**Kick-off: replacement XY gantry for K40-class desktop CO2 laser cutters**

Owners of these cutters write to us one at a time. Their factory gantry is small and hard to square, and they want one that bolts into the same cabinet. We will build to order, about 50 a year.

**What it must do**
- Move the laser head over at least 300 x 200 mm.
- Reach 450 mm/s left to right and 300 mm/s front to rear, at 3 m/s².
- Carry 0.2 kg of laser head and air hose, and take 15 N pressed down on the front edge of the head's seat while someone focuses.
- Find its own home position on both axes.

**What it must fit**
- Room in the cabinet: 580 wide, 550 deep, 180 mm high above a flat floor that we may drill.
- Laser head: 20 mm opening, four M3 screws on a 20 mm square, flange 28 mm square.
- Second mirror: rides on the left end of the moving beam, on M3 screws on a 31 mm square, with nothing standing above it.
- Air hose, 6 mm outside, which must follow the head.
- Controller: two stepper drives, 24 V, at most 1 A a phase, fixed at 80 steps/mm with sixteenth steps; two 5 V switch inputs. The whole gantry should unplug at one place.

**Conditions**
- Indoors, several hours a day, in smoke and fine dust.
- At most 4.5 kg with the laser head, so that it ships in a 5 kg parcel.
- The owner replaces worn parts with ordinary hand tools.

**Money and shop**
- We want to sell at 490 euros, so material and bought parts should stay under 250.
- We are a small printing and machining shop. There is no money for moulds or dies, our round bar comes in inch sizes, and one fitter should finish a gantry in a day.

## Design

**What the numbers ask for**

The moving beam with its head comes to about 1.7 kg (estimate). At 3 m/s² that takes 1.7 x 3 = 5 N plus friction, so force is easy. Speed, squareness and room decide more. Neither axis lifts anything, so neither needs a brake.

**1. A bolted frame of slotted aluminium profile**

Two 20 x 20 base profiles, 514 long, lie on the floor. Two 20 x 40 Y profiles, 468 long, stand on edge across them, joined by six die-cast angles. The slots take nuts anywhere, so the frame is squared by hand and needs no drilling. A welded frame would need a jig and machined rail seats. The same sections in steel would add about 3 kg to a 3.8 kg gantry and break the 4.5 kg limit.

**2. Rails long enough for the work area**

The Y rails are 350 long and give 241 mm of travel between stops. Rails of 400 would carry no more: at the rear stop 87 mm of each would lie unused behind the carriage, where 37 mm does now, and the pair would weigh about 70 g more. The rails stand 409 apart, and the 437 mm beam gives 345 mm in X.

All three guides are 12 mm miniature rails with sealed ball carriages. Wheels running on the profiles would be cheaper, but each set needs adjusting, and dust gets under them.

**3. The beam lies flat**

The X beam is 20 x 40, laid flat with its top 109 above the floor. On edge it would lift everything above it by 20, and the X chain, now at about 161, would exceed the 180 limit. Flat, it also offers two top slots: the front one holds the rail, the rear one the idler and the stop screw. With 15 N at mid-span it sags 15 x 409³ / (48 x 69,000 x 12,300) = 0.03 mm.

**4. Belts, because of speed and the fixed step count**

A screw of 8 mm lead would have to turn at 56 rev/s for 450 mm/s. Belts of 2 mm pitch on 20-tooth pulleys move 40 mm a turn, and 200 steps x 16 / 40 = 80 steps/mm, as the controller wants.

**5. One Y motor, two belts, one cross shaft**

A belt on one side only would drag the far end of the beam through a 45 mm carriage. Two motors on the single Y drive would get half the current each and cost more. So one motor with a shaft at both ends drives the left belt directly, and the right belt through a coupler and an aluminium shaft.

- The shaft is 340 long, from 3/8 inch bar, turned to 8 at its ends. At half the motor's holding torque, 200 N mm, it winds up about 0.02 mm at the belt. The coupler's own give comes on top, and is to be tested.
- It runs in one 608 bearing on the right; the coupler carries its left end.
- The right pulley sits on a round seat. With its set screws loose, the beam can be squared and then locked.

| Axis | Motor, holding | Run at | Belt force in use | Belt force at full torque |
|---|---|---|---|---|
| Y | 0.40 N m | 0.9 A | 26 N | 62 N |
| X | 0.26 N m | 0.8 A | 17 N | 40 N |

Force in use is 0.6 x holding torque / √2 / 6.37 mm; the table rounds down. Running at 60% of rated current respects the 1 A drives and should hold the motors near 55 °C. Whether the printed holders bear that isn't shown: PETG creeps when warm, it carries up to about 15 MPa under the motor screws, and a closed cabinet adds heat. Motor temperature and screw grip must be measured there before release; if the screws loosen, the current must fall or the motors need aluminium holders. The spare force covers chain drag and the torque lost at speed.

**6. The X motor hangs, so that the mirror has a free top**

A motor standing on the beam would block the mirror. It hangs instead under a wing of the left beam holder, shaft up. The mirror's mount shares its four M3 screws. Shaft, pulley and belt stand up to 15 mm above the wing between these screws, so a flat mount laid on the wing would hit them. Four spacers, 16 long on 0.8 washers, lift its seat about 2 mm clear of the pulley. The screws are 30 long, or 35 with a mount 5 thick.

**7. Belt ends are clamped on the carriages**

Each Y belt's ends lie on the carriage. The beam holder, or on the right a toothed plate under it, presses them down with the carriage screws. The gap is 0.5 for a web of 0.63. Slits with keepers hold the ends while the holder is lowered. On X, a toothed jaw presses the ends against the carriage's side. Sliding the idlers along their slots sets 13 N a run.

**8. Printed stops, with the switches just before them**

At home, each axis meets the holder that carries its switch, 0.3 mm after the switch opens. At the far ends, screws meet hollows in the printed parts. At 3 m/s², 0.3 mm is enough to stop from about 40 mm/s, so homing must be no faster.

**9. Hose and leads**

The X chain carries the hose. Its least radius is 18; the head holder's tail lies 39.5 above the beam, which gives 19.75. The Y chain has 21 links, just enough to reach the front stop, and carries the X motor's and X switch's leads. Two motors with four wires and two switches with three make 14, so one 15-pin connector at the left rear unplugs everything.

**How the pieces are made**

- Profiles: 6063 aluminium, sawn.
- Cross shaft: 6061 aluminium, sawn, turned, one flat milled.
- Holders, clamps and brackets: PETG, printed. At 50 a year no mould pays, and milling them would cost far more labour. Most are laid so that the main load runs along the layers, or a pocket stands upright.
- The bearing's seat is bored after printing.
- M3 screws on the motor, beam and head holders bear on washers: at 0.25 N m, about 417 N on 27 mm² or more is about 15 MPa at most on the plastic.
- Switch boards: FR4, etched and soldered.
- Bought: rails, motors, pulleys, idlers, belts, coupler, bearing, chains, angles, switches, connectors, fasteners.

**Assembly**

1. Lay out the base profiles and fit the connector's bracket; set the Y profiles and angles.
2. Fit the Y rails, stop screws and idler holders.
3. Press bearing and shaft into their holder. Mount both rear holders with the coupler slid back, then close the coupler.
4. Thread the Y belts, push their ends into the slits and screw down the beam holders. Fit the X motor with the mirror's spacers.
5. Drop in the beam; fit X rail, idler, head holder, belt and jaw.
6. Fit switches, chains and leads. Set each board with a 0.3 shim at the stop.
7. Square the beam and lock the right pulley. The base profiles and the Y chain's fixed end are bolted down later, in the cabinet.

**Check against the brief**

| Target | Verdict |
|---|---|
| 300 x 200 mm | Met: 345 x 241 |
| 580 x 550 x 180 mm | Met: about 522 x 493 x 161, X chain at its far right |
| 450 and 300 mm/s, 3 m/s² | Force is ample; torque at speed to be tested |
| 0.2 kg, and 15 N on the seat | Seat about 3 MPa and beam sag 0.03 mm by calculation; twist of the beam to be tested |
| Homing | Switches on both axes; repeatability to be tested |
| Head and mirror mounts | Mirror met: the mirror's seat lies about 2 mm above the X pulley. Head not yet: opening and screws fit, but the wall behind stands 14 from the seat's centre, half the 28 flange, which leaves no play on the shelf; the seat must move forward |
| Air hose | Not yet met: guided along X, but it hangs free between cabinet and beam, where it can snag; before release it must run through the Y chain too, which the model doesn't show yet. Between that chain's leads 7 mm is free, but at its moving end only 3.9 between screw heads and tie, so the ties at its ends must be laid anew, and a way from there up to the X chain found whose bends don't kink the hose |
| Drives, 80 steps/mm, one plug | Met: 0.9 and 0.8 A |
| Smoke and dust | Carriages sealed, belts open; to be tested |
| 4.5 kg | 3.8 kg estimated, 4.0 with the laser head and hose; to be weighed |
| Worn parts by hand tools | Met, but the beam comes off for a Y belt, and a switch is changed with its board. Not shown for the 608 bearing, pressed onto the shaft and into its holder: try it by hand, or supply all three as one spare |
| 250 euros of parts | Not costed; the single Y motor, printed holders and sawn profile serve it, but the parts list must be priced before we offer it at 490 |
| One day's fitting | To be tested |

Weak spots I accept: the slow homing, the hidden Y belt screws, and a rear stop on the left side only. Plastic holders beside warm motors I don't accept yet: see 5.

design.py (build123d, millimetres) builds the pieces and their assembly, and ends with product, the parts list, where each made piece names the folder of its shop programs. Its other words: bodies: what moves as one, the first standing still; joins: how the copies of a body hold; joints: a tree, each at 0 in the pose drawn; flexible: thin and springy; stops: copies that meet at the end of a range; loops: pins that close a linkage; couples: gears, screws, belts and cables; followers: pushed along until they touch; cables: drawn only; order: each copy with the way it comes from, and how far; show: about six seconds of the product at work; stands: false if it is held, hung or bolted down; mounted: what a wall, door or bench holds; part_of: the larger machine; in_place: wound, tied or threaded where it sits; yearly: how many are made in a year; spec: the ratings, loads, sizes and flows of such a product; aside: pushed off its place meanwhile; drives: what moves each axis; tools: tool points with their payload. Part 1 of 3:

FILE: design.py
"""XY gantry for a desktop CO2 laser cutter: slotted profiles, MGN12 rails, printed holders and GT2 belts."""

import math

from build123d import *


# ---------------------------------------------------------------- sizes

# Profiles: 20 series, B type, slot 6
CELL = 20
PROFILE_CORNER = 1.5
PROFILE_BORE = 4.2
PROFILE_WALL = 1.5
PROFILE_FILLET = 0.4
SLOT_W, SLOT_LIP, SLOT_ROOM, SLOT_DEPTH = 6.2, 1.6, 12, 6.1
SLOT_FLOOR, SLOT_SIDE = 5.8, 3

# Frame: x from midway between the Y rails, y from 200 behind their front ends, z from the cabinet's floor
RAIL_X = 204.5
BASE_L, BASE_YS = 514, (150, -215)
SIDE_L, SIDE_REAR = 468, 219
SIDE_IN, SIDE_OUT = RAIL_X - CELL / 2, RAIL_X + CELL / 2
SIDE_TOP = 3 * CELL
SIDE_SLOT_ZS = (SIDE_TOP - CELL / 2, SIDE_TOP - 3 * CELL / 2)
CORNER_L, CORNER_WALL, CORNER_RIB = 20, 3, 2
CORNER_SLOT_AT, CORNER_SLOT_L, CORNER_FOOT_SCREW = 11, 10.5, 12

# MGN12H rail and carriage
RAIL_W, RAIL_H, RAIL_WAIST, RAIL_PITCH = 12, 8, 10, 25
RAIL_HOLE, RAIL_HEAD, RAIL_SINK = 3.5, 6.1, 4.5
Y_RAIL_L, Y_RAIL_END, Y_RAIL_HOLES, Y_RAIL_FRONT = 350, 12.5, 14, -200
X_RAIL_END, RAIL_HOLES = 11.5, 16
CAR_W, CAR_TOP, CAR_GAP, CAR_L, CAR_BLOCK_L, CAR_SEAL = 27, 13, 3, 45.4, 32.4, 1.2
CAR_HOLES, CAR_DEEP, CAR_PLAY, CAR_CAP_IN, CAR_SEAL_IN = 20, 3.5, 0.1, 0.4, 0.5
SEAL_SCREW_D, SEAL_SCREW_PITCH, SEAL_SCREW_Z = 3, 19.5, 9.5
STOP_SPACER, STOP_SPACER_D = 5, 6  # lifts each Y rail's front screw, so that its head stops the beam
STOP_SEAT, STOP_PLAY = 2, 0.1  # a hollow of this depth takes a stop screw's head on a full face

# Screws: head diameter, head height, key
CAP_HEADS = {3: (5.5, 3, 2.5), 4: (7, 4, 3), 5: (8.5, 5, 4)}
BUTTON_HEADS = {3: (5.7, 1.65, 2), 5: (9.5, 2.75, 3)}
CLEAR = {3: 3.4, 4: 4.5, 5: 5.5}
CLOSE_M3 = 3.2
COUNTERBORES = {3: 7.5, 4: 7.6, 5: 9.2}  # that for M3 takes a washer
PITCHES = {3: 0.5, 4: 0.7, 5: 0.8}
WASHERS = {3: (3.2, 7, 0.5), 4: (4.3, 9, 0.8), 5: (5.3, 10, 1)}
WASHER_T = WASHERS[3][2]
LARGE_WASHER = (3.2, 9, 0.8)  # ISO 7093; on washers, M3 screws at 0.25 N m press the PETG with 15 MPa at most
TAPPING_D, TAPPING_L, TAPPING_PILOT, TAPPING_DEEP = 2.9, 9.5, 2.3, 9
NUT_L, NUT_W, NUT_B, NUT_NECK = 10, 5.8, 3.1, 1.3  # hammer nut for slot 6
LOCKNUTS = {3: (5.5, 2.4, 4), 5: (8, 3.2, 5)}  # across flats, height of the hexagon, height
LEAD_IN = 0.5
TONGUE_W, TONGUE_H, PLATE_TONGUE, BRACKET_TONGUE = 6, 1.2, 8, 3  # locates a holder in a slot

# 20-tooth pulleys and their GT2 belts, 6 wide
BELT_PITCH, BELT_W, BELT_BACK, BELT_LAND = 2, 6, 0.376, 0.254
BELT_TOOTH = ((0.68, 0), (0.481, 0.471), (0.216, 0.706))
TEETH = 20
PITCH_R = TEETH * BELT_PITCH / (2 * math.pi)
DEGREES_PER_MM = 360 / (TEETH * BELT_PITCH)
PULLEY_OD, PULLEY_GROOVE, PULLEY_D = 12.22, 0.75, 16
PULLEY_HUB, PULLEY_FLANGE, PULLEY_FACE = 7, 1, 7
PULLEY_MID = PULLEY_HUB + PULLEY_FLANGE + PULLEY_FACE / 2
IDLER_D, IDLER_W, IDLER_RACE_W = 18, 8.5, 8.7
IDLER_RACES = {3: 5.8, 5: 8}
CLAMP_GAP, CLAMP_GROOVE, CLAMP_GROOVE_W, CLAMP_FLANK = 0.5, 0.95, 1.5, 70  # a belt's web is squeezed by a fifth under the clamp's teeth
Y_CLAMP_TEETH, X_CLAMP_TEETH = 36, 17  # the grooves run out at both ends
BELT_WAY_W, BELT_WAY_H = 6.6, 2  # leads a belt to its clamp
KEEPER_FROM, KEEPER_DROP, KEEPER_SLIT, KEEPER_RIM = 23.5, 4.3, 0.2, 0.5  # holds a Y belt's end in its grooves while the holder is fitted

# NEMA 17 steppers
MOTOR_S, MOTOR_HOLES, MOTOR_DEEP, MOTOR_PILOT, MOTOR_PILOT_H = 42.3, 31, 4.5, 22, 2
MOTOR_FRONT, MOTOR_REAR, MOTOR_CORNER, STATOR_CORNER = 8, 9.5, 4.5, 7
MOTOR_SHAFT, MOTOR_SHAFT_L, MOTOR_FLAT_L, FLAT_DEPTH = 5, 24, 15, 0.5
PILOT_SEAT = 22.3
ROTOR_D = 26
Y_MOTOR_L, Y_MOTOR_TAIL = 38, 13.5
X_MOTOR_L = 34
MOTOR_SOCKET_W, MOTOR_SOCKET_OUT, MOTOR_SOCKET_AT = 16, 6, 6.5  # JST PH, six ways
MOTOR_PLUG, MOTOR_PLUG_PITCH = (13.8, 4.4, 7), 2
PLUG_IN, PLUG_GRIP = 5, 0.04

# Y drive
CAR_Z = SIDE_TOP + CAR_TOP
SHAFT_Y, SHAFT_Z = 221.5, CAR_Z + BELT_BACK + PITCH_R  # the belts' lower runs lie on the carriages
Y_SPAN = 448
Y_IDLER_Y = SHAFT_Y - Y_SPAN
Y_BELT_OUT = 1
Y_BELT_X = RAIL_X + Y_BELT_OUT
SHAFT_BAR = 9.525  # 3/8 inch bar, turned down to 8 at its ends only
SHAFT_D, SHAFT_SEAT = 7.99, 8.005  # 8 g6 for coupler and pulley, 8 k5 for the 608 bearing
SHAFT_L, SHAFT_END, SHAFT_CHAMFER = 340, 216.5, 0.5
SHAFT_FLAT_L, SHAFT_NECK_L = 8, 18  # the coupler slides back on the neck while the motor is fitted
COUPLER_D, COUPLER_L, COUPLER_X, COUPLER_HUB, COUPLER_SCREW_AT = 19, 25, -141.5, 7.5, 3.5
COUPLER_SLIT, COUPLER_LEAD, COUPLER_TURNS = 0.5, 2, 5
BEARING_BORE, BEARING_D, BEARING_W, BEARING_RING, BEARING_EDGE = 8, 22, 7, 12.5, 0.3  # 608
BEARING_PRESS, BEARING_SHOULDER = 0.08, 19

# Rear holders: y from the shaft, z from the shaft
PLATE_T, PLATE_HALF, PLATE_CHAMFER = 10, 22, 5
PLATE_FRONT, PLATE_SHOULDER, PLATE_ROUND = -52.5, 16, 11
PLATE_LEG_REAR, PLATE_LEG_TOP, BEARING_PLATE_HEEL = -23, -37, -4
MOTOR_PLATE_FOOT, BEARING_PLATE_FOOT = -57, -37.5
PLATE_SCREW_YS, PLATE_GRIP, PLATE_SPOT = (176, 191), 9, 10  # the screws' y in the frame
SHAFT_JOURNAL_L = SHAFT_END - SIDE_IN + PLATE_T  # from the shoulder at the bearing to the pulley's end
MOTOR_SCREWS = [(y * MOTOR_HOLES / 2, z * MOTOR_HOLES / 2) for y, z in ((1, 1), (-1, 1), (1, -1))]  # three of the four

# Front idler holders: y from the idler
DOME_R, DOME_Y, DOME_FOOT_REAR, DOME_LEAN = 13, -5, -1.5, 30
DOME_LEG_T, DOME_LEG_H, DOME_CHAMFER = 10, 17, 1.2
FORK_W, FORK_BOSS, FORK_PLAY = 10, 5.4, 0.2
DOME_GRIP, DOME_SIDE_SCREW, DOME_TOP_SCREW = 5, -10, -12
DOME_NUT_AT, NUT_PLAY = -6.6, 0.3

# Beam and its holders: x as the frame, y from the beam's middle, z from the Y carriages' top
BEAM_Y, BEAM_L, BEAM_LEFT, BEAM_END_PLAY = -5.5, 437, -219, 0.4
HOLDER_FLOOR, HOLDER_HALF, HOLDER_CHAMFER, HOLDER_PLAY = 16, 35, 5, 0.15
HOLDER_H = HOLDER_FLOOR + CELL
HOLDER_OUT = 220
HOLDER_LIP = 1.5  # reference edge against the carriage's side
HOLDER_SCREW_GRIP, BEAM_SCREW_GRIP = 12.5, 7
BEAM_SCREWS_OUT = (-1, 8.5)  # outward from the Y rail
TUNNEL_W, TUNNEL_H = 7.4, 3.4  # the belt's return run passes here
BEAM_TOP = CAR_Z + HOLDER_H
WING_END, WING_FRONT, WING_T = -292, -15.5, 10
WING_KNEE, WING_ROOT = -244, -224.5
WING_STEP, WING_CHAIN_Z = -246.5, 13
WING_SLOT_XS, WING_SLOT_W, WING_SLOT_TRAVEL = (-284, -254.5), 4.2, 9.5
WING_CHANNEL_W, WING_CHANNEL_DEPTH = 15, 7
MIRROR_SPACER = 16  # lifts the second mirror's seat over the X pulley
CABLE_HOLE, CABLE_HOLE_Y = 12, 27.5
DUCT_MOUTH, DUCT_Y = 13.5, -9.5
DUCT_D, DUCT_Z, DUCT_OVER = 10.5, 28, 3  # leads the X switch's cable under the belt, and passes its plug
CLAMP_BAR_W, CLAMP_BAR_YS = 9.5, (-36.5, 42)
CLAMP_PLATE_W, CLAMP_PLATE_T = 26, 6

# X drive
X_RAIL_Y = -CELL / 2
X_MOTOR_X, X_SPAN = -269.5, 476
X_BELT_Y = 10.2  # the belt's back lies on the X carriage's side
X_IDLER_SEAT = WASHERS[5][2] + LOCKNUTS[5][2]
X_BELT_Z = BEAM_TOP + X_IDLER_SEAT + IDLER_RACE_W / 2
X_MOTOR_Z = BEAM_TOP - WING_T
X_STOP = 192  # a screw in the beam's rear slot stops the head holder short of the idler

# Head holder: x and y from the X carriage's middle, z from its top
HEAD_X = -39.5
HEAD_W, HEAD_H, HEAD_FRONT, HEAD_REAR, HEAD_ROUND, HEAD_EDGE = 32, 26.5, -14, 24.2, 2, 0.5
SHELF_T, SHELF_FRONT = 6, -41
LENS_Y, LENS_D, LENS_HOLES = -28, 20, 20  # seat for the bought laser head: both faces are clear for a flange 28 square, or M3 washers
TAIL_T, TAIL_END = 9, 47.5
JAW_T, JAW_TOP, JAW_HEEL, JAW_RELIEF, JAW_OPEN, JAW_PLAY = 5, 12.5, 3, 1, 1.2, 0.2  # presses the X belt's ends on the carriage's side
JAW_SCREWS, JAW_SCREW_Z, JAW_NUT_Y, JAW_NUT_PLAY = 9, 4, 7.8, 0.1
LEDGE_DROP = 11.7  # the ledge under belt and jaw, which also meets the stop screw
X_BELT_BACK = X_BELT_Y - X_RAIL_Y - PITCH_R - BELT_BACK
JAW_FACE, JAW_FOOT = X_BELT_BACK + CLAMP_GAP, X_BELT_Z - BELT_W / 2 - BEAM_TOP - CAR_TOP
HEAD_Z = BEAM_TOP + CAR_TOP

# Drag chains
LINK_PITCH, LINK_H, LINK_W, LINK_WALL = 16.7, 12, 21, 2.2
LINK_BAR_L, LINK_BAR_T, LINK_BOSS, LINK_PIN, LINK_PLAY = 9.4, 1.4, 9, 3, 0.2
LINK_R, LINK_BEND = 18, 57  # least radius, and the degrees from straight at which the stop faces meet
CHAIN_PIN = 3  # the hinge that closes each chain's loop
END_L, END_HOLES, END_PLATE_FROM = 20.5, (8.5, 16.5), 4.8
TIE_W, TIE_T, TIE_HEAD, TIE_AT = 2.5, 1, (4.3, 4.5, 3.2), sum(END_HOLES) / 2
TIE_PLAY, TIE_BRIDGE_L, TIE_BRIDGE_YS = 0.1, 5, (2.9, 5.7)
COMB_SHORT, COMB_LONG, COMB_W, COMB_GAP = 2.5, 18, 16, 4
Y_CHAIN_X, Y_CHAIN_R = -235.7, 20
Y_CHAIN_LINKS = 21
Y_CHAIN_FIXED, Y_CHAIN_MOVING = 106, 2  # the fixed end's pivot in the frame, the moving end's on the beam
X_CHAIN_Y, X_CHAIN_LINKS = 31, 27
X_CHAIN_FIXED, X_CHAIN_MOVING = -179, 8.3  # the fixed end's pivot on the beam, the moving end's on the head
BRACKET_W, BRACKET_OUT = 13, 21
BRACKET_H, BRACKET_NOSE, BRACKET_HEEL, BRACKET_GRIP = 18, 4, 8, 3
BRACKET_LINKS = (2, 6, 10, 14)  # the links under which the brackets stand
SEAT_W, SEAT_X = 24, -178.7

# Home switches: x of the board from its screws toward the lever
BOARD_T, BOARD_XS, BOARD_W, BOARD_HOLES, BOARD_EAR = 1.6, (-10, 8.5), 13.4, 20, 7.6
BOARD_HOLE = CLEAR[3]  # the play on the screws sets the switching point
BOSS_D = 6
SWITCH_AT, SWITCH_L, SWITCH_H, SWITCH_T, SWITCH_BELOW = 5.1, 12.8, 6.5, 5.8, 1.5  # 13 x 6 microswitch
SWITCH_PIN_X, SWITCH_PIN_PITCH, SWITCH_PIN_HOLE = 0.9, 5.08, 1.2
LEVER_HINGE, LEVER_L, LEVER_LIFT, LEVER_W, LEVER_EYE, LEVER_SWING, PLUNGER_AT = (5.3, 5.4), 10.8, 20, 3.2, 0.6, 18, 1.5
SWITCH_OPERATE, SWITCH_OVERTRAVEL = 6.4, 0.3  # the lever's height over the switch's holes as it switches; the striking face halts this far past it
SWITCH_STOP = SWITCH_AT + SWITCH_OPERATE - SWITCH_OVERTRAVEL
SOCKET_PIN_X, SOCKET_PITCH, SOCKET_PIN_HOLE = -8.2, 2.5, 1  # JST XH, three ways, angled
SOCKET_XS, SOCKET_W, SOCKET_H = (SOCKET_PIN_X - 7.6, SOCKET_PIN_X - 0.6), 9.9, 6.1
SOCKET_ARM = (4.5, 0.7, 3.5)
SWITCH_PLUG = (8.2, 4.2, 7.5)
PIN_TAIL = 1.3
SADDLE_X, SADDLE_XS, SADDLE_W, SADDLE_T, SADDLE_BOSS_H = -198, (-25, 3.5), 20, 3, 4.5
SADDLE_SLOT, SADDLE_ROUND, SADDLE_SKIRT = (-22.5, -7.9), 3, 7.7  # the slot's right end bears on the screw
SADDLE_NOSE_T, PIN_POCKET = 2, 3  # a nose under the board passes over the carriage's cap
POST_Y, POST_Z, POST_T, POST_TOP, POST_ROUND, POST_BOSS_H = 136, 93, 5, 14, 6, 2.8
POST_FOOT_H, POST_SCREW_YS = 12, (-14, 16)
POST_RIB_W, POST_RIB_H, POST_RIB_TOP = 16, 4, -15  # stiffens the post below the board

# Leads to the base connector
MOTOR_LEAD, SWITCH_LEAD = 3.4, 2.6  # 4 x 0.14 mm2 and 3 x 0.08 mm2, finely stranded
LEAD_R, LEAD_APART = 12, 10
MOTOR_LEAD_X, SWITCH_LEAD_X = Y_CHAIN_X - LEAD_APART / 2, Y_CHAIN_X + LEAD_APART / 2

# Base connector, a D-sub DA-15 under the left Y profile: x from its panel's face, y from the rear base profile, z from that one's slot
DSUB_FLANGE, DSUB_HOLES = (39.2, 12.5, 0.8), 33.3
DSUB_SHELL, DSUB_BODY, DSUB_TAPER = (25.2, 8.3, 5.9), (27.5, 10.7, 4), 10  # width, height, depth
DSUB_PIN, DSUB_CUP, DSUB_CUP_L, DSUB_PITCH, DSUB_ROWS = 1, 1.6, 4, 2.74, 2.84
PANEL_X, PANEL_L, PANEL_H, PANEL_T, PANEL_MID = -196, 48, 18, 8, 26
PANEL_FOOT_L, PANEL_FOOT_T, PANEL_TIE_X, PANEL_SADDLE_L = 27, 5, -23.5, 7

Y_HOLES = [Y_RAIL_FRONT + Y_RAIL_END + k * RAIL_PITCH for k in range(Y_RAIL_HOLES)]
X_HOLES = [BEAM_LEFT + X_RAIL_END + k * RAIL_PITCH for k in range(RAIL_HOLES)]
Y_RANGE = (Y_HOLES[0] + CAP_HEADS[3][0] / 2 - STOP_SEAT + HOLDER_HALF - BEAM_Y, POST_Y - SWITCH_STOP - HOLDER_HALF - BEAM_Y)
X_RANGE = (SADDLE_X + SWITCH_STOP + HEAD_W / 2 - HEAD_X, X_STOP - CAP_HEADS[4][0] / 2 + STOP_SEAT - HEAD_W / 2 - HEAD_X)

X, Y, Z = Vector(1, 0, 0), Vector(0, 1, 0), Vector(0, 0, 1)
ON = (Align.CENTER, Align.CENTER, Align.MIN)
UNDER = (Align.CENTER, Align.CENTER, Align.MAX)


# ---------------------------------------------------------------- shared features


def place(origin, z_dir=Z, x_dir=None):
    return Location(Plane(origin=Vector(origin), x_dir=x_dir, z_dir=z_dir))


def block(xs, ys, zs, mode=Mode.ADD):
    """A box between two faces on each axis."""
    with Locations((sum(xs) / 2, sum(ys) / 2, sum(zs) / 2)):
        Box(*(abs(b - a) for a, b in (xs, ys, zs)), mode=mode)


def both(width, middle=0):
    return (middle - width / 2, middle + width / 2)


def outline(points):
    """The corners of a polygon, counter-clockwise."""
    area = sum(a[0] * b[1] - a[1] * b[0] for a, b in zip(points, [*points[1:], points[0]]))
    return points if area > 0 else points[::-1]


def tongue(length):
    """A rib along x that stands on z = 0 and centres itself in a profile's slot."""
    with BuildPart() as rib:
        with BuildSketch(Plane.YZ):
            Trapezoid(TONGUE_W, TONGUE_H, 45, align=(Align.CENTER, Align.MIN))
        extrude(amount=length / 2, both=True)
    return rib.part


def teardrop(d, blunt=False):
    """A hole that prints without support when its point, toward -x, is up; a blunt one has a short bridge there."""
    with BuildSketch() as hole:
        Rectangle(d / 2, d / 2, rotation=135, align=Align.MIN)
        if blunt:
            Rectangle(d, d, mode=Mode.INTERSECT)
        Circle(d / 2)
    return hole.sketch


def belt_grip(length, grooves, width):
    """The room of a belt along x under a toothed clamp: its back lies on z = 0."""
    with BuildPart() as room:
        with BuildSketch(Plane.XZ):
            Rectangle(length, CLAMP_GAP, align=(Align.CENTER, Align.MIN))
            with Locations((0, CLAMP_GAP)), GridLocations(BELT_PITCH, 1, grooves, 1):
                Trapezoid(CLAMP_GROOVE_W, CLAMP_GROOVE, CLAMP_FLANK, align=(Align.CENTER, Align.MIN))
        extrude(amount=width / 2, both=True)
    return room.part


def stop_seat(d, face, way, zs):
    """Cuts the hollow for an upright stop screw's head into the point face, which looks along way."""
    head = CAP_HEADS[d][0] / 2 + STOP_PLAY
    with Locations(Vector(*face, zs[0]) + way * (head - STOP_SEAT)):
        Cylinder(head, zs[1] - zs[0], align=ON, mode=Mode.SUBTRACT)


# ---------------------------------------------------------------- profiles and shaft


def profile_section(cells):
    slot = [(SLOT_W / 2, 0), (SLOT_W / 2, -SLOT_LIP), (SLOT_ROOM / 2, -SLOT_LIP), (SLOT_ROOM / 2, -SLOT_SIDE), (SLOT_FLOOR / 2, -SLOT_DEPTH)]
    slot = outline(slot + [(-a, d) for a, d in slot[::-1]])
    neck = CELL / 2 - SLOT_ROOM / 2 - PROFILE_WALL
    void = [(SLOT_DEPTH, SLOT_FLOOR / 2), (neck, SLOT_FLOOR / 2 + SLOT_DEPTH - neck), (neck, CELL / 2 - SLOT_LIP)]
    void += [(-x, y) for x, y in void[::-1]]
    centres = [(k - (cells - 1) / 2) * CELL for k in range(cells)]
    with BuildSketch() as section:
        Rectangle(cells * CELL, CELL)
        faces = [Location((x, side * CELL / 2), 90 - side * 90) for x in centres for side in (1, -1)]
        with Locations(*faces, *[Location((side * cells * CELL / 2, 0), -side * 90) for side in (1, -1)]):
            Polygon(*slot, align=None, mode=Mode.SUBTRACT)
        if cells == 2:
            Polygon(*void, *[(-x, -y) for x, y in void], align=None, mode=Mode.SUBTRACT)
        corners = section.vertices().sort_by_distance((0, 0))
        fillet(corners[:-4], PROFILE_FILLET)
        fillet(section.vertices().sort_by_distance((0, 0))[-4:], PROFILE_CORNER)
        with Locations(*[(x, 0) for x in centres]):
            Circle(PROFILE_BORE / 2, mode=Mode.SUBTRACT)
    return section.sketch


def profile(cells, length):
    with BuildPart() as bar:
        extrude(profile_section(cells), amount=length, dir=Z)
    return bar.part


def make_base_profile():
    return profile(1, BASE_L)


def make_y_profile():
    return profile(2, SIDE_L)


def make_x_beam():
    return profile(2, BEAM_L)


def make_cross_shaft():
    """Along z from the coupler's end; the bearing is pressed on up to the shoulder. The pulley's end is left round, so that the beam can be squared."""
    shoulder, end, seat, bar = SHAFT_L - SHAFT_JOURNAL_L, SHAFT_D / 2, SHAFT_SEAT / 2, SHAFT_BAR / 2
    with BuildPart() as shaft:
        with BuildSketch(Plane.XZ):
            neck = [(0, 0), (end, 0), (end, SHAFT_NECK_L), (bar, SHAFT_NECK_L)]
            journal = [(bar, shoulder), (seat, shoulder), (seat, shoulder + BEARING_W), (end, shoulder + BEARING_W + LEAD_IN), (end, SHAFT_L)]
            Polygon(*neck, *journal, (0, SHAFT_L), align=None)
        revolve(axis=Axis.Z)
        rims = shaft.edges().filter_by(GeomType.CIRCLE).sort_by(Axis.Z)
        chamfer([rims[0], rims[-1]], SHAFT_CHAMFER)
        block(both(SHAFT_D), (end - FLAT_DEPTH, SHAFT_D), (0, SHAFT_FLAT_L), Mode.SUBTRACT)
    return shaft.part


# ---------------------------------------------------------------- printed holders


def rear_plate(foot, heel, rows):
    """A plate on the Y profile's inner face, which is its x = 0; the shaft is its x axis and the plate lies toward +x."""
    half, cut = PLATE_HALF, PLATE_CHAMFER
    with BuildPart() as plate:
        with BuildSketch(Plane.YZ) as side:
            top = [(half, half - cut), (half - cut, half), (cut - half, half), (PLATE_LEG_REAR, PLATE_SHOULDER), (PLATE_FRONT, PLATE_SHOULDER)]
            Polygon(*top, (PLATE_FRONT, foot), (PLATE_LEG_REAR, foot), *heel, (half - cut, -half), (half, cut - half), align=None)
            fillet(side.vertices().sort_by_distance((PLATE_FRONT, PLATE_SHOULDER))[0], PLATE_ROUND)
        extrude(amount=PLATE_T)
        with Locations(*[place((PLATE_T, y - SHAFT_Y, z - SHAFT_Z), X) for y in PLATE_SCREW_YS for z in rows]):
            CounterBoreHole(CLEAR[5] / 2, PLATE_SPOT / 2, PLATE_T - PLATE_GRIP)
        with Locations(*[place((0, sum(PLATE_SCREW_YS) / 2 - SHAFT_Y, z - SHAFT_Z), -X, Y) for z in rows]):
            add(tongue(PLATE_TONGUE))
    return plate.part


def make_motor_holder():
    with BuildPart() as holder:
        add(rear_plate(MOTOR_PLATE_FOOT, [(PLATE_LEG_REAR, PLATE_LEG_TOP), (PLATE_LEG_REAR - PLATE_HALF - PLATE_LEG_TOP, -PLATE_HALF)], SIDE_SLOT_ZS))
        with Locations(place((PLATE_T, 0, 0), X)):
            CounterSinkHole(PILOT_SEAT / 2, PILOT_SEAT / 2 + LEAD_IN, counter_sink_angle=90)  # NEMA 17 pilot
        with Locations(*[place((PLATE_T, y, z), X) for y, z in MOTOR_SCREWS]):
            Hole(CLEAR[3] / 2)
    return holder.part


def make_bearing_holder():
    seat = (BEARING_D - BEARING_PRESS) / 2  # 608 bearing, flush with the inner face
    with BuildPart() as holder:
        add(mirror(rear_plate(BEARING_PLATE_FOOT, [(BEARING_PLATE_HEEL, -PLATE_HALF)], SIDE_SLOT_ZS[:1]), about=Plane.YZ, mode=Mode.PRIVATE))
        with Locations(place((-PLATE_T, 0, 0), -X)):
            CounterSinkHole(seat, seat + LEAD_IN, BEARING_W, 90)
            Hole(BEARING_SHOULDER / 2)
    return holder.part


def make_right_idler_holder():
    """Stands on the Y profile's top, centred on it; the idler turns above the origin."""
    axle, out, inside, front = SHAFT_Z - SIDE_TOP, CELL / 2, -CELL / 2 - DOME_LEG_T, DOME_Y - DOME_R
    with BuildPart() as holder:
        with BuildSketch(Plane.YZ.offset(inside)):
            with BuildLine():
                Polyline((DOME_FOOT_REAR, 0), (front, 0), (front, axle))
                dome = CenterArc((DOME_Y, axle), DOME_R, 180, -180 - DOME_LEAN)
                Line(dome @ 1, (DOME_FOOT_REAR, 0))
            make_face()
        extrude(amount=out - inside, dir=X)
        chamfer(holder.faces().sort_by(Axis.X)[-1].edges().filter_by(lambda e: e.center().Z > 0.1), DOME_CHAMFER)
        block((inside, -out), (front, DOME_FOOT_REAR), (-DOME_LEG_H, 0))
        block(both(FORK_W, Y_BELT_OUT), both(4 * DOME_R), (DOME_GRIP, axle + DOME_R), Mode.SUBTRACT)
        for side in (1, -1):  # cones that bear on the idler's inner race
            with Locations(place((Y_BELT_OUT + side * FORK_W / 2, 0, axle), -side * X)):
                rise = (FORK_W - IDLER_RACE_W - FORK_PLAY) / 2
                Cone(FORK_BOSS / 2 + rise, FORK_BOSS / 2, rise, align=ON)
        with Locations(place((out, 0, axle), X)):
            Hole(CLOSE_M3 / 2)
        flats, _, high = (size + NUT_PLAY for size in LOCKNUTS[3])
        with BuildSketch(Plane.YZ.offset(DOME_NUT_AT)):  # the axle's locknut slides in from behind
            with Locations((0, axle)):
                RegularPolygon(flats / 2, 6, major_radius=False)
                Rectangle(DOME_R, flats, align=(Align.MIN, Align.CENTER))
        extrude(amount=-high, mode=Mode.SUBTRACT)
        with Locations((0, DOME_TOP_SCREW, axle + DOME_R)):
            CounterBoreHole(CLEAR[5] / 2, COUNTERBORES[5] / 2, axle + DOME_R - DOME_GRIP)
        with Locations(place((inside, DOME_SIDE_SCREW, -CELL / 2), -X)):
            CounterBoreHole(CLEAR[5] / 2, COUNTERBORES[5] / 2, DOME_LEG_T - DOME_GRIP)
    return holder.part


def make_left_idler_holder():
    with BuildPart() as holder:
        add(mirror(make_right_idler_holder(), about=Plane.YZ, mode=Mode.PRIVATE))
    return holder.part


def beam_seat(side, end):
    """What both beam holders have cut out, about the carriage's top: side is the way outward, end where the beam's pocket stops."""
    inner, half, floor = -side * CAR_W / 2, CELL + HOLDER_PLAY, HOLDER_FLOOR
    with BuildPart() as cuts:
        with BuildSketch(Plane.YZ.offset(end)):
            flank = [(half, floor), (half, HOLDER_H - LEAD_IN), (half + LEAD_IN, HOLDER_H)]
            Polygon(*flank, *[(-y, z) for y, z in flank[::-1]], align=None)
        extrude(amount=inner - end)
        block(both(TUNNEL_W, side * Y_BELT_OUT), both(2 * HOLDER_HALF), both(TUNNEL_H, 2 * PITCH_R))
        with GridLocations(CAR_HOLES, CAR_HOLES, 2, 2):
            Cylinder(CLEAR[3] / 2, floor, align=ON)
            with Locations((0, 0, HOLDER_SCREW_GRIP)):
                Cylinder(COUNTERBORES[3] / 2, floor - HOLDER_SCREW_GRIP, align=ON)
        for y in both(CAR_HOLES):  # the inner counterbores run out at the holder's face
            block((-side * CAR_HOLES / 2, inner), both(COUNTERBORES[3], y), (HOLDER_SCREW_GRIP, floor))
        for way in (1, -1):
            with Locations(*[place((side * x, way * CELL, floor + CELL / 2), way * Y) for x in BEAM_SCREWS_OUT]):
                Cylinder(CLEAR[4] / 2, HOLDER_HALF - CELL, align=ON)
                with Locations((0, 0, BEAM_SCREW_GRIP)):
                    Cylinder(COUNTERBORES[4] / 2, HOLDER_HALF - CELL - BEAM_SCREW_GRIP, align=ON)
    return cuts.part


def y_belt_anchor(side, inner, outer):
    """The grip for a Y belt in an underside that lies on the carriage's top and reaches from x = inner to outer.

    Each end is pushed sideways into the toothed slit over a keeper, and stays there; the carriage screws then press both on the carriage.
    The front keeper also meets the stop screw.
    """
    belt = side * Y_BELT_OUT
    root, rim = belt - side * BELT_WAY_W / 2, belt + side * (BELT_W / 2 + KEEPER_RIM)
    for way in (1, -1):
        ys = (way * KEEPER_FROM, way * HOLDER_HALF)
        block((inner, rim), ys, (-KEEPER_DROP, 0))
        block((root, outer), ys, (-KEEPER_SLIT, 0), Mode.SUBTRACT)
        block((belt + side * BELT_W / 2, outer), ys, (0, BELT_WAY_H), Mode.SUBTRACT)
    with Locations(Location((belt, 0, 0), (0, 0, 90))):
        add(belt_grip(2 * HOLDER_HALF, Y_CLAMP_TEETH, BELT_WAY_W), mode=Mode.SUBTRACT)
    wall, high = belt + side * BELT_WAY_W / 2, CLAMP_GAP + CLAMP_GROOVE
    with BuildPart() as slope:  # the grip's outer wall leans at 45 degrees, and so prints without support
        with BuildSketch(Plane.XZ):
            Polygon(*outline([(wall, 0), (wall + side * high, 0), (wall, high)]), align=None)
        extrude(amount=HOLDER_HALF, both=True)
    add(slope.part, mode=Mode.SUBTRACT)
    stop_seat(3, (0, -HOLDER_HALF), -Y, (-KEEPER_DROP, -KEEPER_SLIT))


def make_right_beam_holder():
    """Stands on the belt clamp, centred on the right Y carriage."""
    out = HOLDER_OUT - RAIL_X
    with BuildPart() as holder:
        block((-CAR_W / 2, out), both(2 * HOLDER_HALF), (CLAMP_PLATE_T, HOLDER_H))
        chamfer(holder.edges().filter_by(Axis.X).group_by(Axis.Z)[-1], HOLDER_CHAMFER)
        block((CAR_W / 2 + HOLDER_PLAY, out), both(CAR_BLOCK_L), (-HOLDER_LIP, CLAMP_PLATE_T))
        add(beam_seat(1, BEAM_LEFT + BEAM_L + BEAM_END_PLAY - RAIL_X), mode=Mode.SUBTRACT)
    return holder.part


def make_belt_clamp():
    """A toothed plate between the right carriage and its beam holder: the four screws pass through it and press the belt's ends on the carriage."""
    with BuildPart() as clamp:
        block(both(CLAMP_PLATE_W), both(2 * HOLDER_HALF), (0, CLAMP_PLATE_T))
        for ys in zip(CLAMP_BAR_YS, both(2 * HOLDER_HALF)):
            block(both(CLAMP_BAR_W, Y_BELT_OUT), ys, (BELT_WAY_H, CLAMP_PLATE_T))
        y_belt_anchor(1, *both(CLAMP_PLATE_W))
        with Locations((0, 0, CLAMP_PLATE_T)), GridLocations(CAR_HOLES, CAR_HOLES, 2, 2):
            Hole(CLEAR[3] / 2)
    return clamp.part


def make_left_beam_holder():
    """Stands on the left Y carriage, centred on it; its wing carries the X motor and the Y chain's end."""
    end, step, motor, chain = (x + RAIL_X for x in (WING_END, WING_STEP, X_MOTOR_X, Y_CHAIN_X))
    half, cut, foot = HOLDER_HALF, HOLDER_CHAMFER, RAIL_X - HOLDER_OUT
    with BuildPart() as holder:
        with BuildSketch():
            wing = [(end + cut, half), (end, half - cut), (end, WING_FRONT + cut), (end + cut, WING_FRONT), (WING_KNEE + RAIL_X, WING_FRONT)]
            Polygon((CAR_W / 2, half), *wing, (WING_ROOT + RAIL_X, -half), (CAR_W / 2, -half), align=None)
        extrude(amount=HOLDER_H)
        with BuildSketch(Plane.YZ.offset(CAR_W / 2)):
            Polygon(*outline([(-half, HOLDER_H), (-half, HOLDER_H - cut), (cut - half, HOLDER_H)]), align=None)
        extrude(amount=step - CAR_W / 2, mode=Mode.SUBTRACT)
        block((end, step), both(2 * half), (0, HOLDER_H - WING_T), Mode.SUBTRACT)
        block((step, foot), both(2 * half), (0, WING_CHAIN_Z), Mode.SUBTRACT)
        block((foot, -CAR_W / 2 - HOLDER_PLAY), both(CAR_BLOCK_L), (-HOLDER_LIP, 0))
        add(beam_seat(-1, BEAM_LEFT - BEAM_END_PLAY + RAIL_X), mode=Mode.SUBTRACT)
        y_belt_anchor(-1, CAR_W / 2, foot)
        # NEMA 17 face, with slots that the second mirror's mount shares, and a channel to the wing's end
        with Locations(place((motor, X_BELT_Y, HOLDER_H - WING_T), -Z)):
            CounterSinkHole(PILOT_SEAT / 2, PILOT_SEAT / 2 + LEAD_IN, counter_sink_angle=90)
        with BuildSketch(Plane.XY.offset(HOLDER_H)):
            with Locations(*[(x + RAIL_X, y) for x in WING_SLOT_XS for y in both(MOTOR_HOLES, X_BELT_Y)]):
                SlotCenterToCenter(WING_SLOT_TRAVEL, WING_SLOT_W)
        extrude(amount=-WING_T, mode=Mode.SUBTRACT)
        block((end, motor), both(WING_CHANNEL_W, X_BELT_Y), (HOLDER_H - WING_CHANNEL_DEPTH, HOLDER_H), Mode.SUBTRACT)
        # cable ways: toward the wing, the hole and the duct's mouth have three flats in place of their arcs
        with BuildSketch():
            with Locations((chain, CABLE_HOLE_Y)):
                add(teardrop(CABLE_HOLE, blunt=True))
        extrude(amount=HOLDER_H, mode=Mode.SUBTRACT)
        with BuildPart(mode=Mode.PRIVATE) as mouth:
            with BuildSketch():
                add(teardrop(DUCT_MOUTH, blunt=True))
                split(bisect_by=Plane.XZ)
            revolve(axis=Axis.X)
            extrude(teardrop(DUCT_MOUTH, blunt=True), amount=HOLDER_H, dir=Z)
        with Locations((chain, DUCT_Y, DUCT_Z + 1)):
            add(mouth.part, mode=Mode.SUBTRACT)
        with BuildSketch(Plane.XZ.offset(DUCT_OVER - DUCT_Y)):
            with Locations((chain, DUCT_Z)):
                add(teardrop(DUCT_D))
        extrude(amount=CABLE_HOLE_Y - DUCT_Y + 2 * DUCT_OVER, dir=Y, mode=Mode.SUBTRACT)
        # pilots for the chains' end links
        with Locations(*[(chain, Y_CHAIN_MOVING + at, WING_CHAIN_Z) for at in END_HOLES],
                       (X_CHAIN_FIXED - END_HOLES[1] + RAIL_X, X_CHAIN_Y, HOLDER_H - TAPPING_DEEP)):
            Cylinder(TAPPING_PILOT / 2, TAPPING_DEEP, align=ON, mode=Mode.SUBTRACT)
    return holder.part


def make_head_holder():
    """Stands on the X carriage, centred on it: a shelf in front for the laser head, a box for the belt's jaw and a tail for the chain behind."""
    side, floor = CAR_W / 2 + HOLDER_PLAY, JAW_FOOT - JAW_PLAY
    heel, back, roof = JAW_FACE - JAW_RELIEF, JAW_FACE + JAW_T + JAW_OPEN, JAW_TOP + JAW_PLAY
    flats, _, high = (size + JAW_NUT_PLAY for size in LOCKNUTS[3])
    with BuildPart() as holder:
        with BuildSketch(Plane.YZ) as flank:
            box = [(heel, 0), (heel, roof), (back, roof), (back, floor)]
            ledge = [(side, floor), (side, LEAD_IN - LEDGE_DROP), (side + LEAD_IN, -LEDGE_DROP), (HEAD_REAR, -LEDGE_DROP)]  # also the reference edge
            tail = [(HEAD_REAR, HEAD_H - TAIL_T), (TAIL_END, HEAD_H - TAIL_T), (TAIL_END, HEAD_H)]
            shelf = [(HEAD_FRONT, HEAD_H), (HEAD_FRONT, SHELF_T), (SHELF_FRONT, SHELF_T), (SHELF_FRONT, 0)]
            Polygon(*box, *ledge, *tail, *shelf, align=None)
            fillet(flank.vertices().sort_by_distance((HEAD_FRONT, HEAD_H))[0], HEAD_EDGE)
            fillet(flank.vertices().sort_by_distance((HEAD_REAR, HEAD_H - TAIL_T))[0], HEAD_ROUND)
        extrude(amount=HEAD_W / 2, both=True)
        upright = holder.edges().filter_by(Axis.Z).group_by(Axis.Y)
        fillet(upright[0] + upright[-1], HEAD_ROUND)
        with Locations((0, 0, HEAD_H)), GridLocations(CAR_HOLES, CAR_HOLES, 2, 2):
            Hole(CLEAR[3] / 2)
        with Locations((0, LENS_Y, SHELF_T)):
            CounterSinkHole(LENS_D / 2, LENS_D / 2 + 0.3, SHELF_T, 90)
            with GridLocations(LENS_HOLES, LENS_HOLES, 2, 2):
                Hole(CLOSE_M3 / 2, SHELF_T)
        with Locations(*[(X_CHAIN_MOVING - at, X_CHAIN_Y - X_RAIL_Y, HEAD_H) for at in END_HOLES]):
            Hole(TAPPING_PILOT / 2)
        # the jaw's screws are driven from behind, through a window; their locknuts are pushed in from below
        with BuildSketch(Plane.XZ.offset(-back)):
            with Locations((0, JAW_SCREW_Z)):
                SlotCenterToCenter(JAW_SCREWS, COUNTERBORES[3])
        extrude(amount=back - HEAD_REAR, mode=Mode.SUBTRACT)
        with Locations(*[place((x, heel, JAW_SCREW_Z), -Y) for x in both(JAW_SCREWS)]):
            Cylinder(CLEAR[3] / 2, heel, align=ON, mode=Mode.SUBTRACT)
        with BuildSketch(Plane.XZ.offset(-JAW_NUT_Y)):
            with Locations(*[(x, JAW_SCREW_Z) for x in both(JAW_SCREWS)]):
                RegularPolygon(flats / 2, 6, major_radius=False, rotation=90)
                Rectangle(flats, JAW_SCREW_Z, align=(Align.CENTER, Align.MAX))
        extrude(amount=high, mode=Mode.SUBTRACT)
        stop_seat(4, (HEAD_W / 2, CELL / 2 - X_RAIL_Y), X, (-LEDGE_DROP, WASHERS[4][2] + CAP_HEADS[4][1] + LEAD_IN - CAR_TOP))
    return holder.part


def make_belt_jaw():
    """A strap clamp, placed as the head holder: its heel bears on that, and two screws draw its teeth onto the X belt's ends."""
    with BuildPart() as jaw:
        block(both(HEAD_W), (JAW_FACE, JAW_FACE + JAW_T), (JAW_FOOT, JAW_TOP))
        block(both(HEAD_W), (JAW_FACE - JAW_RELIEF, JAW_FACE), (JAW_TOP - JAW_HEEL, JAW_TOP))
        with Locations(place((0, X_BELT_BACK, JAW_FOOT + BELT_W / 2), Y, X)):
            add(belt_grip(HEAD_W, X_CLAMP_TEETH, BELT_WAY_W), mode=Mode.SUBTRACT)
        with Locations(*[place((x, JAW_FACE + JAW_T, JAW_SCREW_Z), Y) for x in both(JAW_SCREWS)]):
            Hole(CLEAR[3] / 2)
    return jaw.part


def make_x_switch_holder():
    """A saddle on the X rail's top, with the board's screws at x = 0. Its nose stops the head holder."""
    top = SADDLE_T + SADDLE_BOSS_H
    with BuildPart() as saddle:
        block(SADDLE_XS, both(SADDLE_W), (-SADDLE_SKIRT, SADDLE_T))
        fillet(saddle.edges().filter_by(Axis.Z).group_by(Axis.X)[0], SADDLE_ROUND)
        with Locations((0, 0, -SADDLE_SKIRT)), GridLocations(1, BOARD_HOLES, 1, 2):
            Cylinder(BOSS_D / 2, SADDLE_SKIRT + top, align=ON)
        block((-BOSS_D / 2, SADDLE_XS[1]), both(BOARD_HOLES - BOSS_D / 2), (SADDLE_T, top))
        block((SADDLE_XS[1], SWITCH_STOP), both(BOARD_W), (top - SADDLE_NOSE_T, top))
        with Locations((SWITCH_PIN_X, 0, top)), GridLocations(1, SWITCH_PIN_PITCH, 1, 3):  # room for the switch's soldered pins
            Hole(PIN_POCKET / 2, SADDLE_NOSE_T)
        with BuildSketch(Plane.YZ):
            half = RAIL_W / 2 + HOLDER_PLAY
            flank = [(half, 0), (half, LEAD_IN - SADDLE_SKIRT), (half + 2 * LEAD_IN, -LEAD_IN - SADDLE_SKIRT)]
            Polygon(*outline(flank + [(-y, z) for y, z in flank[::-1]]), align=None)
        extrude(amount=-SADDLE_XS[0], both=True, mode=Mode.SUBTRACT)
        with BuildSketch():
            with Locations((sum(SADDLE_SLOT) / 2, 0)):
                SlotOverall(SADDLE_SLOT[1] - SADDLE_SLOT[0], CLEAR[3])
        extrude(amount=SADDLE_T, mode=Mode.SUBTRACT)
        with Locations((0, 0, top)), GridLocations(1, BOARD_HOLES, 1, 2):
            Hole(TAPPING_PILOT / 2, TAPPING_DEEP)
    return saddle.part


def make_y_switch_holder():
    """A post on the left profile's outer face, which is its z = 0; x points to the front and y up, from the board's middle. Its front edge stops the beam."""
    slot = SIDE_SLOT_ZS[0] - POST_Z
    with BuildPart() as post:
        with BuildSketch() as face:
            with Locations((0, slot)):
                Rectangle(2 * SWITCH_STOP, POST_TOP - slot, align=(Align.CENTER, Align.MIN))
            fillet(face.vertices().group_by(Axis.Y)[-1], POST_ROUND)
            with Locations((-sum(POST_SCREW_YS) / 2, slot)):
                SlotCenterToCenter(POST_SCREW_YS[1] - POST_SCREW_YS[0], POST_FOOT_H)
        extrude(amount=POST_T)
        block(both(POST_RIB_W), (slot - POST_FOOT_H / 2, POST_RIB_TOP), (POST_T, POST_T + POST_RIB_H))
        chamfer(post.edges().group_by(Axis.Z)[-1], POST_RIB_H / 2)
        with Locations((0, 0, POST_T)), GridLocations(1, BOARD_HOLES, 1, 2):
            Cylinder(BOSS_D / 2, POST_BOSS_H, align=ON)
            Hole(TAPPING_PILOT / 2)
        with Locations(*[(-y, slot, POST_T) for y in POST_SCREW_YS]):
            Hole(CLEAR[5] / 2)
    return post.part


def chain_bracket(width):
    """A corbel on the beam's rear face, which is its y = 0; its top is z = 0, level with the beam's."""
    with BuildPart() as bracket:
        with BuildSketch(Plane.YZ):
            Polygon((0, 0), (0, -BRACKET_H), (BRACKET_HEEL, -BRACKET_H), (BRACKET_OUT, -BRACKET_NOSE), (BRACKET_OUT, 0), align=None)
        extrude(amount=width / 2, both=True)
        with Locations(place((0, BRACKET_OUT, -CELL / 2), Y)):
            CounterBoreHole(CLEAR[5] / 2, COUNTERBORES[5] / 2, BRACKET_OUT - BRACKET_GRIP)
        with Locations(*[place((x, 0, -CELL / 2), -Y, X) for x in both(width - BRACKET_TONGUE)]):
            add(tongue(BRACKET_TONGUE))
    return bracket.part


def make_chain_bracket():
    return chain_bracket(BRACKET_W)


def make_chain_seat():
    with BuildPart() as seat:
        add(chain_bracket(SEAT_W))
        with Locations((X_CHAIN_FIXED - END_HOLES[0] - SEAT_X, X_CHAIN_Y - CELL, 0)):
            Hole(TAPPING_PILOT / 2, TAPPING_DEEP)
    return seat.part


def make_connector_bracket():
    """On the rear base profile's rear face: a panel for the base connector, and a saddle to which its four leads are tied."""
    low, tunnel = -PANEL_H / 2, TIE_FLOOR - TIE_T - 2 * TIE_PLAY
    with BuildPart() as bracket:
        block((-PANEL_T, 0), (0, PANEL_L), both(PANEL_H))
        block((-PANEL_FOOT_L, 0), (0, PANEL_FOOT_T), both(PANEL_H))
        block((-PANEL_FOOT_L, 0), (0, PANEL_L), (low, tunnel))
        block(both(PANEL_SADDLE_L, PANEL_TIE_X), both(2 * TIE_BRIDGE_YS[1], PANEL_MID), (low, -MOTOR_LEAD / 2))
        block(both(TIE_W + 4 * TIE_PLAY, PANEL_TIE_X), (PANEL_FOOT_T, PANEL_L), (tunnel, TIE_FLOOR), Mode.SUBTRACT)
        block((-PANEL_T, 0), *(both(size + 2 * HOLDER_PLAY, mid) for size, mid in zip(DSUB_BODY, (PANEL_MID, 0))), Mode.SUBTRACT)
        with Locations(*[place((0, y, 0), X) for y in both(DSUB_HOLES, PANEL_MID)]):
            Hole(TAPPING_PILOT / 2, PANEL_T)
        with Locations(place((-PANEL_FOOT_L / 2, PANEL_FOOT_T, 0), Y)):
            Hole(CLEAR[5] / 2, PANEL_FOOT_T)
        with Locations(*[place((x, 0, 0), -Y, X) for x in both(PANEL_FOOT_L - BRACKET_TONGUE, -PANEL_FOOT_L / 2)]):
            add(tongue(BRACKET_TONGUE))
    return bracket.part


# ---------------------------------------------------------------- home switch


def make_switch_board():
    with BuildPart() as board:
        with BuildSketch() as shape:
            with Locations((sum(BOARD_XS) / 2, 0)):
                Rectangle(BOARD_XS[1] - BOARD_XS[0], BOARD_W)
            SlotCenterToCenter(BOARD_HOLES, BOARD_EAR, rotation=90)
            fillet([v for v in shape.vertices() if abs(abs(v.Y) - BOARD_W / 2) < 0.01], 1)
            with GridLocations(1, BOARD_HOLES, 1, 2):
                Circle(BOARD_HOLE / 2, mode=Mode.SUBTRACT)
            for x, pitch, d in ((SWITCH_PIN_X, SWITCH_PIN_PITCH, SWITCH_PIN_HOLE), (SOCKET_PIN_X, SOCKET_PITCH, SOCKET_PIN_HOLE)):
                with Locations((x, 0)), GridLocations(1, pitch, 1, 3):
                    Circle(d / 2, mode=Mode.SUBTRACT)
        extrude(amount=BOARD_T)
    return board.part


def angled_pins(x_from, x, pitch, high, thick, wide):
    """Three pins that leave a housing sideways and turn down through the board, whose top is z = 0."""
    for y in (-pitch, 0, pitch):
        block((x_from, x), both(wide, y), both(thick, high))
        block(both(thick, x), both(wide, y), (-BOARD_T - PIN_TAIL, high + thick / 2))


def make_switch_case():
    foot, mid = SWITCH_AT - SWITCH_BELOW, SWITCH_T / 2
    with BuildPart() as case:
        block((foot, foot + SWITCH_H), both(SWITCH_L), (0, SWITCH_T))
        chamfer(case.edges().filter_by(Axis.Z), 0.4)
        with Locations((SWITCH_AT, 0, SWITCH_T)), GridLocations(1, 6.5, 1, 2):
            Hole(1)
        block((foot + SWITCH_H - 2.8, foot + SWITCH_H), both(2.5, PLUNGER_AT), both(1.7, mid), Mode.SUBTRACT)
        with Locations((SWITCH_AT + LEVER_HINGE[0], LEVER_HINGE[1], mid)):  # ears for the lever's pivot
            Cylinder(LEVER_EYE, SWITCH_T)
            Cylinder(LEVER_EYE + 0.05, LEVER_W + 0.2, mode=Mode.SUBTRACT)
            Cylinder(LEVER_EYE / 2 + 0.03, LEVER_W + 1.6, mode=Mode.SUBTRACT)
        angled_pins(foot, SWITCH_PIN_X, SWITCH_PIN_PITCH, mid, 0.5, 0.9)
    return case.part


def make_switch_lever():
    x, y, mid = SWITCH_AT + LEVER_HINGE[0], LEVER_HINGE[1], SWITCH_T / 2
    top = x + (y - PLUNGER_AT) * math.tan(math.radians(LEVER_LIFT)) - 0.1
    with BuildPart() as lever:
        with Locations(Location((x, y, mid), (0, 0, LEVER_LIFT - 90))):
            Cylinder(LEVER_EYE, LEVER_W)
            Cylinder(LEVER_EYE / 2, LEVER_W + 1.4)
            Box(LEVER_L, 0.3, LEVER_W, align=(Align.MIN, Align.CENTER, Align.CENTER))
        with Locations(place((top, PLUNGER_AT, mid), -X)):
            Cylinder(0.8, 2, align=ON)
    return lever.part


def make_switch_socket():
    with BuildPart() as socket:
        block(SOCKET_XS, both(SOCKET_W), (0, SOCKET_H))
        block((SOCKET_XS[0], SOCKET_XS[0] + PLUG_IN), both(SWITCH_PLUG[0]), both(SWITCH_PLUG[1] - PLUG_GRIP, SOCKET_H / 2), Mode.SUBTRACT)
        for y in both(2 * SOCKET_PITCH):  # key ways
            block((SOCKET_XS[0], SOCKET_XS[0] + PLUG_IN), both(1.2, y), (SOCKET_H / 2, SOCKET_H), Mode.SUBTRACT)
        long, thick, high = SOCKET_ARM
        for y in both(SOCKET_W - thick):  # arms that lie on the board beside the pins
            block((SOCKET_XS[1], SOCKET_XS[1] + long), both(thick, y), (0, high))
        angled_pins(SOCKET_XS[1], SOCKET_PIN_X, SOCKET_PITCH, SOCKET_H / 2, 0.64, 0.64)
    return socket.part

def plug(size, ways, pitch):
    """A keyed crimp housing: its nose is z = 0, its keys lie at +y and the wires leave at +z."""
    w, t, h = size
    with BuildPart() as housing:
        Box(w, t, h, align=ON)
        chamfer(housing.edges().group_by(Axis.Z)[0], 0.4)
        for x in both(2 * pitch):
            block(both(0.9, x), (t / 2, t / 2 + 0.6), (0.5, h))
        with Locations((0, 0, h)), GridLocations(pitch, 1, ways, 1):
            Box(pitch - 0.6, 2, 1, align=UNDER, mode=Mode.SUBTRACT)
    return housing.part


def make_switch_plug():
    return plug(SWITCH_PLUG, 3, SOCKET_PITCH)


def make_motor_plug():
    return plug(MOTOR_PLUG, 6, MOTOR_PLUG_PITCH)


def make_base_connector():
    """D-sub with 15 pins: its flange stands on z = 0, the keyed shell points to +z and the solder cups to -z."""
    flange, sheet, inside = DSUB_FLANGE[2], 0.4, DSUB_SHELL[2]
    with BuildPart() as connector:
        with BuildSketch():
            RectangleRounded(*DSUB_FLANGE[:2], 1)
            with GridLocations(DSUB_HOLES, 1, 2, 1):
                Circle(CLOSE_M3 / 2, mode=Mode.SUBTRACT)
        extrude(amount=flange)
        with BuildSketch(Plane.XY.offset(flange)) as shell:
            Trapezoid(DSUB_SHELL[0] + 1, DSUB_SHELL[1], 90 - DSUB_TAPER)
            fillet(shell.vertices(), 2.5)
            mouth = shell.face()
            offset(amount=sheet)
            add(mouth, mode=Mode.SUBTRACT)
        extrude(amount=inside)
        with BuildSketch():
            RectangleRounded(*DSUB_BODY[:2], 2.5)
        extrude(amount=-DSUB_BODY[2])
        for y, ways in zip(both(DSUB_ROWS), (8, 7)):
            with Locations((0, y, 0)), GridLocations(DSUB_PITCH, 1, ways, 1):
                Cylinder(DSUB_PIN / 2, inside, align=ON)
                Cylinder(DSUB_CUP / 2, DSUB_BODY[2] + DSUB_CUP_L, align=UNDER)
    return connector.part


# ---------------------------------------------------------------- bought units


def rail_section(play):
    w, n, h = RAIL_W / 2 + play, RAIL_WAIST / 2 + play, RAIL_H
    half = [(w, -play), (w, h * 0.45), (n, h * 0.58), (n, h * 0.68), (w, h * 0.8), (w, h * 0.95 + play), (w - h * 0.05, h + play)]
    with BuildSketch(Plane.YZ) as section:
        Polygon(*half, *[(-y, z) for y, z in half[::-1]], align=None)
    return section.sketch


def rail(length, end, holes):
    with BuildPart() as bar:
        extrude(rail_section(0), amount=length, dir=X)
        with Locations(*[(end + k * RAIL_PITCH, 0, RAIL_H) for k in range(holes)]):
            CounterBoreHole(RAIL_HOLE / 2, RAIL_HEAD / 2, RAIL_SINK, RAIL_H)
    return bar.part


def make_y_rail():
    return rail(Y_RAIL_L, Y_RAIL_END, Y_RAIL_HOLES)


def make_x_rail():
    return rail(BEAM_L, X_RAIL_END, RAIL_HOLES)


def make_carriage():
    with BuildPart() as steel:
        block(both(CAR_BLOCK_L), both(CAR_W), (CAR_GAP, CAR_TOP))
        chamfer(steel.edges().filter_by(Axis.X).group_by(Axis.Z)[-1], 0.3)
        extrude(rail_section(CAR_PLAY), amount=CAR_L, both=True, mode=Mode.SUBTRACT)
        with Locations((0, 0, CAR_TOP)), GridLocations(CAR_HOLES, CAR_HOLES, 2, 2):
            Hole(1.5, CAR_DEEP)
    return steel.part


def carriage_ends(start, end, inset):
    with BuildPart() as ends:
        for side in (1, -1):
            block((side * start, side * end), both(CAR_W - 2 * inset), (CAR_GAP, CAR_TOP - inset))
        chamfer(ends.edges().filter_by(Axis.X).group_by(Axis.Z)[-1], 0.6)
        extrude(rail_section(CAR_PLAY), amount=CAR_L, both=True, mode=Mode.SUBTRACT)
    return ends.part


def make_carriage_caps():
    return carriage_ends(CAR_BLOCK_L / 2, CAR_L / 2 - CAR_SEAL, CAR_CAP_IN)


def make_carriage_seals():
    with BuildPart() as seals:
        add(carriage_ends(CAR_L / 2 - CAR_SEAL, CAR_L / 2, CAR_SEAL_IN))
        with Locations(*[place((side * CAR_L / 2, y, SEAL_SCREW_Z), side * X) for side in (1, -1) for y in both(SEAL_SCREW_PITCH)]):
            Cylinder(SEAL_SCREW_D / 2 + 0.2, 0.5, align=UNDER, mode=Mode.SUBTRACT)  # two sunk screws hold each seal and cap
            Cylinder(SEAL_SCREW_D / 2, 0.5, align=UNDER)
            with PolarLocations(0, 2, angular_range=180):
                Box(1.8, 0.4, 0.4, align=UNDER, mode=Mode.SUBTRACT)
    return seals.part


def motor_caps(length, tail):
    """Both end bells and the socket: the flange is z = 0, the shaft points to +z and the socket to -y."""
    w, t, _ = MOTOR_PLUG
    mouth, row = -MOTOR_S / 2 - MOTOR_SOCKET_OUT, MOTOR_SOCKET_AT - length
    with BuildPart() as caps:
        block(both(MOTOR_S), both(MOTOR_S), (-MOTOR_FRONT, 0))
        block(both(MOTOR_S), both(MOTOR_S), (-length, MOTOR_REAR - length))
        chamfer(caps.edges().filter_by(Axis.Z), MOTOR_CORNER)
        Cylinder(MOTOR_PILOT / 2, MOTOR_PILOT_H, align=ON)
        with Locations((0, 0, MOTOR_PILOT_H)):
            CounterBoreHole(MOTOR_SHAFT / 2 + 0.05, 4.5, 0.6, MOTOR_PILOT_H + length - (0 if tail else 1))
        with GridLocations(MOTOR_HOLES, MOTOR_HOLES, 2, 2):
            Cylinder(1.5, MOTOR_DEEP, align=UNDER, mode=Mode.SUBTRACT)
            with Locations((0, 0, -length)):  # the tie screws' sunk heads
                Cylinder(3, 2, align=ON, mode=Mode.SUBTRACT)
                with Locations((0, 0, 0.4)):
                    Cylinder(2.6, 1.6, align=ON)
        block(both(MOTOR_SOCKET_W), (mouth + 2, -MOTOR_S / 2), (0.5 - length, row))
        block(both(MOTOR_SOCKET_W), (mouth, -MOTOR_S / 2), both(t + 1.6, row))
        block(both(w), (mouth, mouth + PLUG_IN), both(t - PLUG_GRIP, row), Mode.SUBTRACT)
        for x in both(2 * MOTOR_PLUG_PITCH):  # key ways
            block(both(1.2, x), (mouth, mouth + PLUG_IN), (row, row + t), Mode.SUBTRACT)
    return caps.part


def motor_stator(length):
    with BuildPart() as stator:
        block(both(MOTOR_S - 0.3), both(MOTOR_S - 0.3), (MOTOR_REAR - length, -MOTOR_FRONT))
        chamfer(stator.edges().filter_by(Axis.Z), STATOR_CORNER)
        Hole(ROTOR_D / 2 + 0.2)
    return stator.part


def motor_rotor(length, tail):
    """The rotor on its shaft, with a flat toward +y on each end that stands out."""
    end = -length - tail if tail else 1.5 - length
    with BuildPart() as rotor:
        with Locations((0, 0, end)):
            Cylinder(MOTOR_SHAFT / 2, MOTOR_SHAFT_L - end, align=ON)
        chamfer(rotor.edges().filter_by(GeomType.CIRCLE), 0.3)
        with Locations((0, 0, -MOTOR_FRONT - 0.1)):
            Cylinder(ROTOR_D / 2, length - MOTOR_FRONT - MOTOR_REAR - 0.2, align=UNDER)
        for zs in [(MOTOR_SHAFT_L - MOTOR_FLAT_L, MOTOR_SHAFT_L)] + [(end, end + 8)] * bool(tail):
            block(both(MOTOR_SHAFT), (MOTOR_SHAFT / 2 - FLAT_DEPTH, MOTOR_SHAFT), zs, Mode.SUBTRACT)
    return rotor.part


def make_y_motor_caps():
    return motor_caps(Y_MOTOR_L, Y_MOTOR_TAIL)


def make_y_motor_stator():
    return motor_stator(Y_MOTOR_L)


def make_y_motor_rotor():
    return motor_rotor(Y_MOTOR_L, Y_MOTOR_TAIL)


def make_x_motor_caps():
    return motor_caps(X_MOTOR_L, 0)


def make_x_motor_stator():
    return motor_stator(X_MOTOR_L)


def make_x_motor_rotor():
    return motor_rotor(X_MOTOR_L, 0)


def gt2_wheel():
    with BuildSketch() as groove:
        Polygon((0.3, 0.72), (-PULLEY_GROOVE, 0.56), (-PULLEY_GROOVE, -0.56), (0.3, -0.72), align=None)
        fillet(groove.vertices().sort_by(Axis.X)[:2], 0.5)
    with BuildSketch() as wheel:
        Circle(PULLEY_OD / 2)
        with PolarLocations(PULLEY_OD / 2, TEETH):
            add(groove.sketch, mode=Mode.SUBTRACT)
    return wheel.sketch
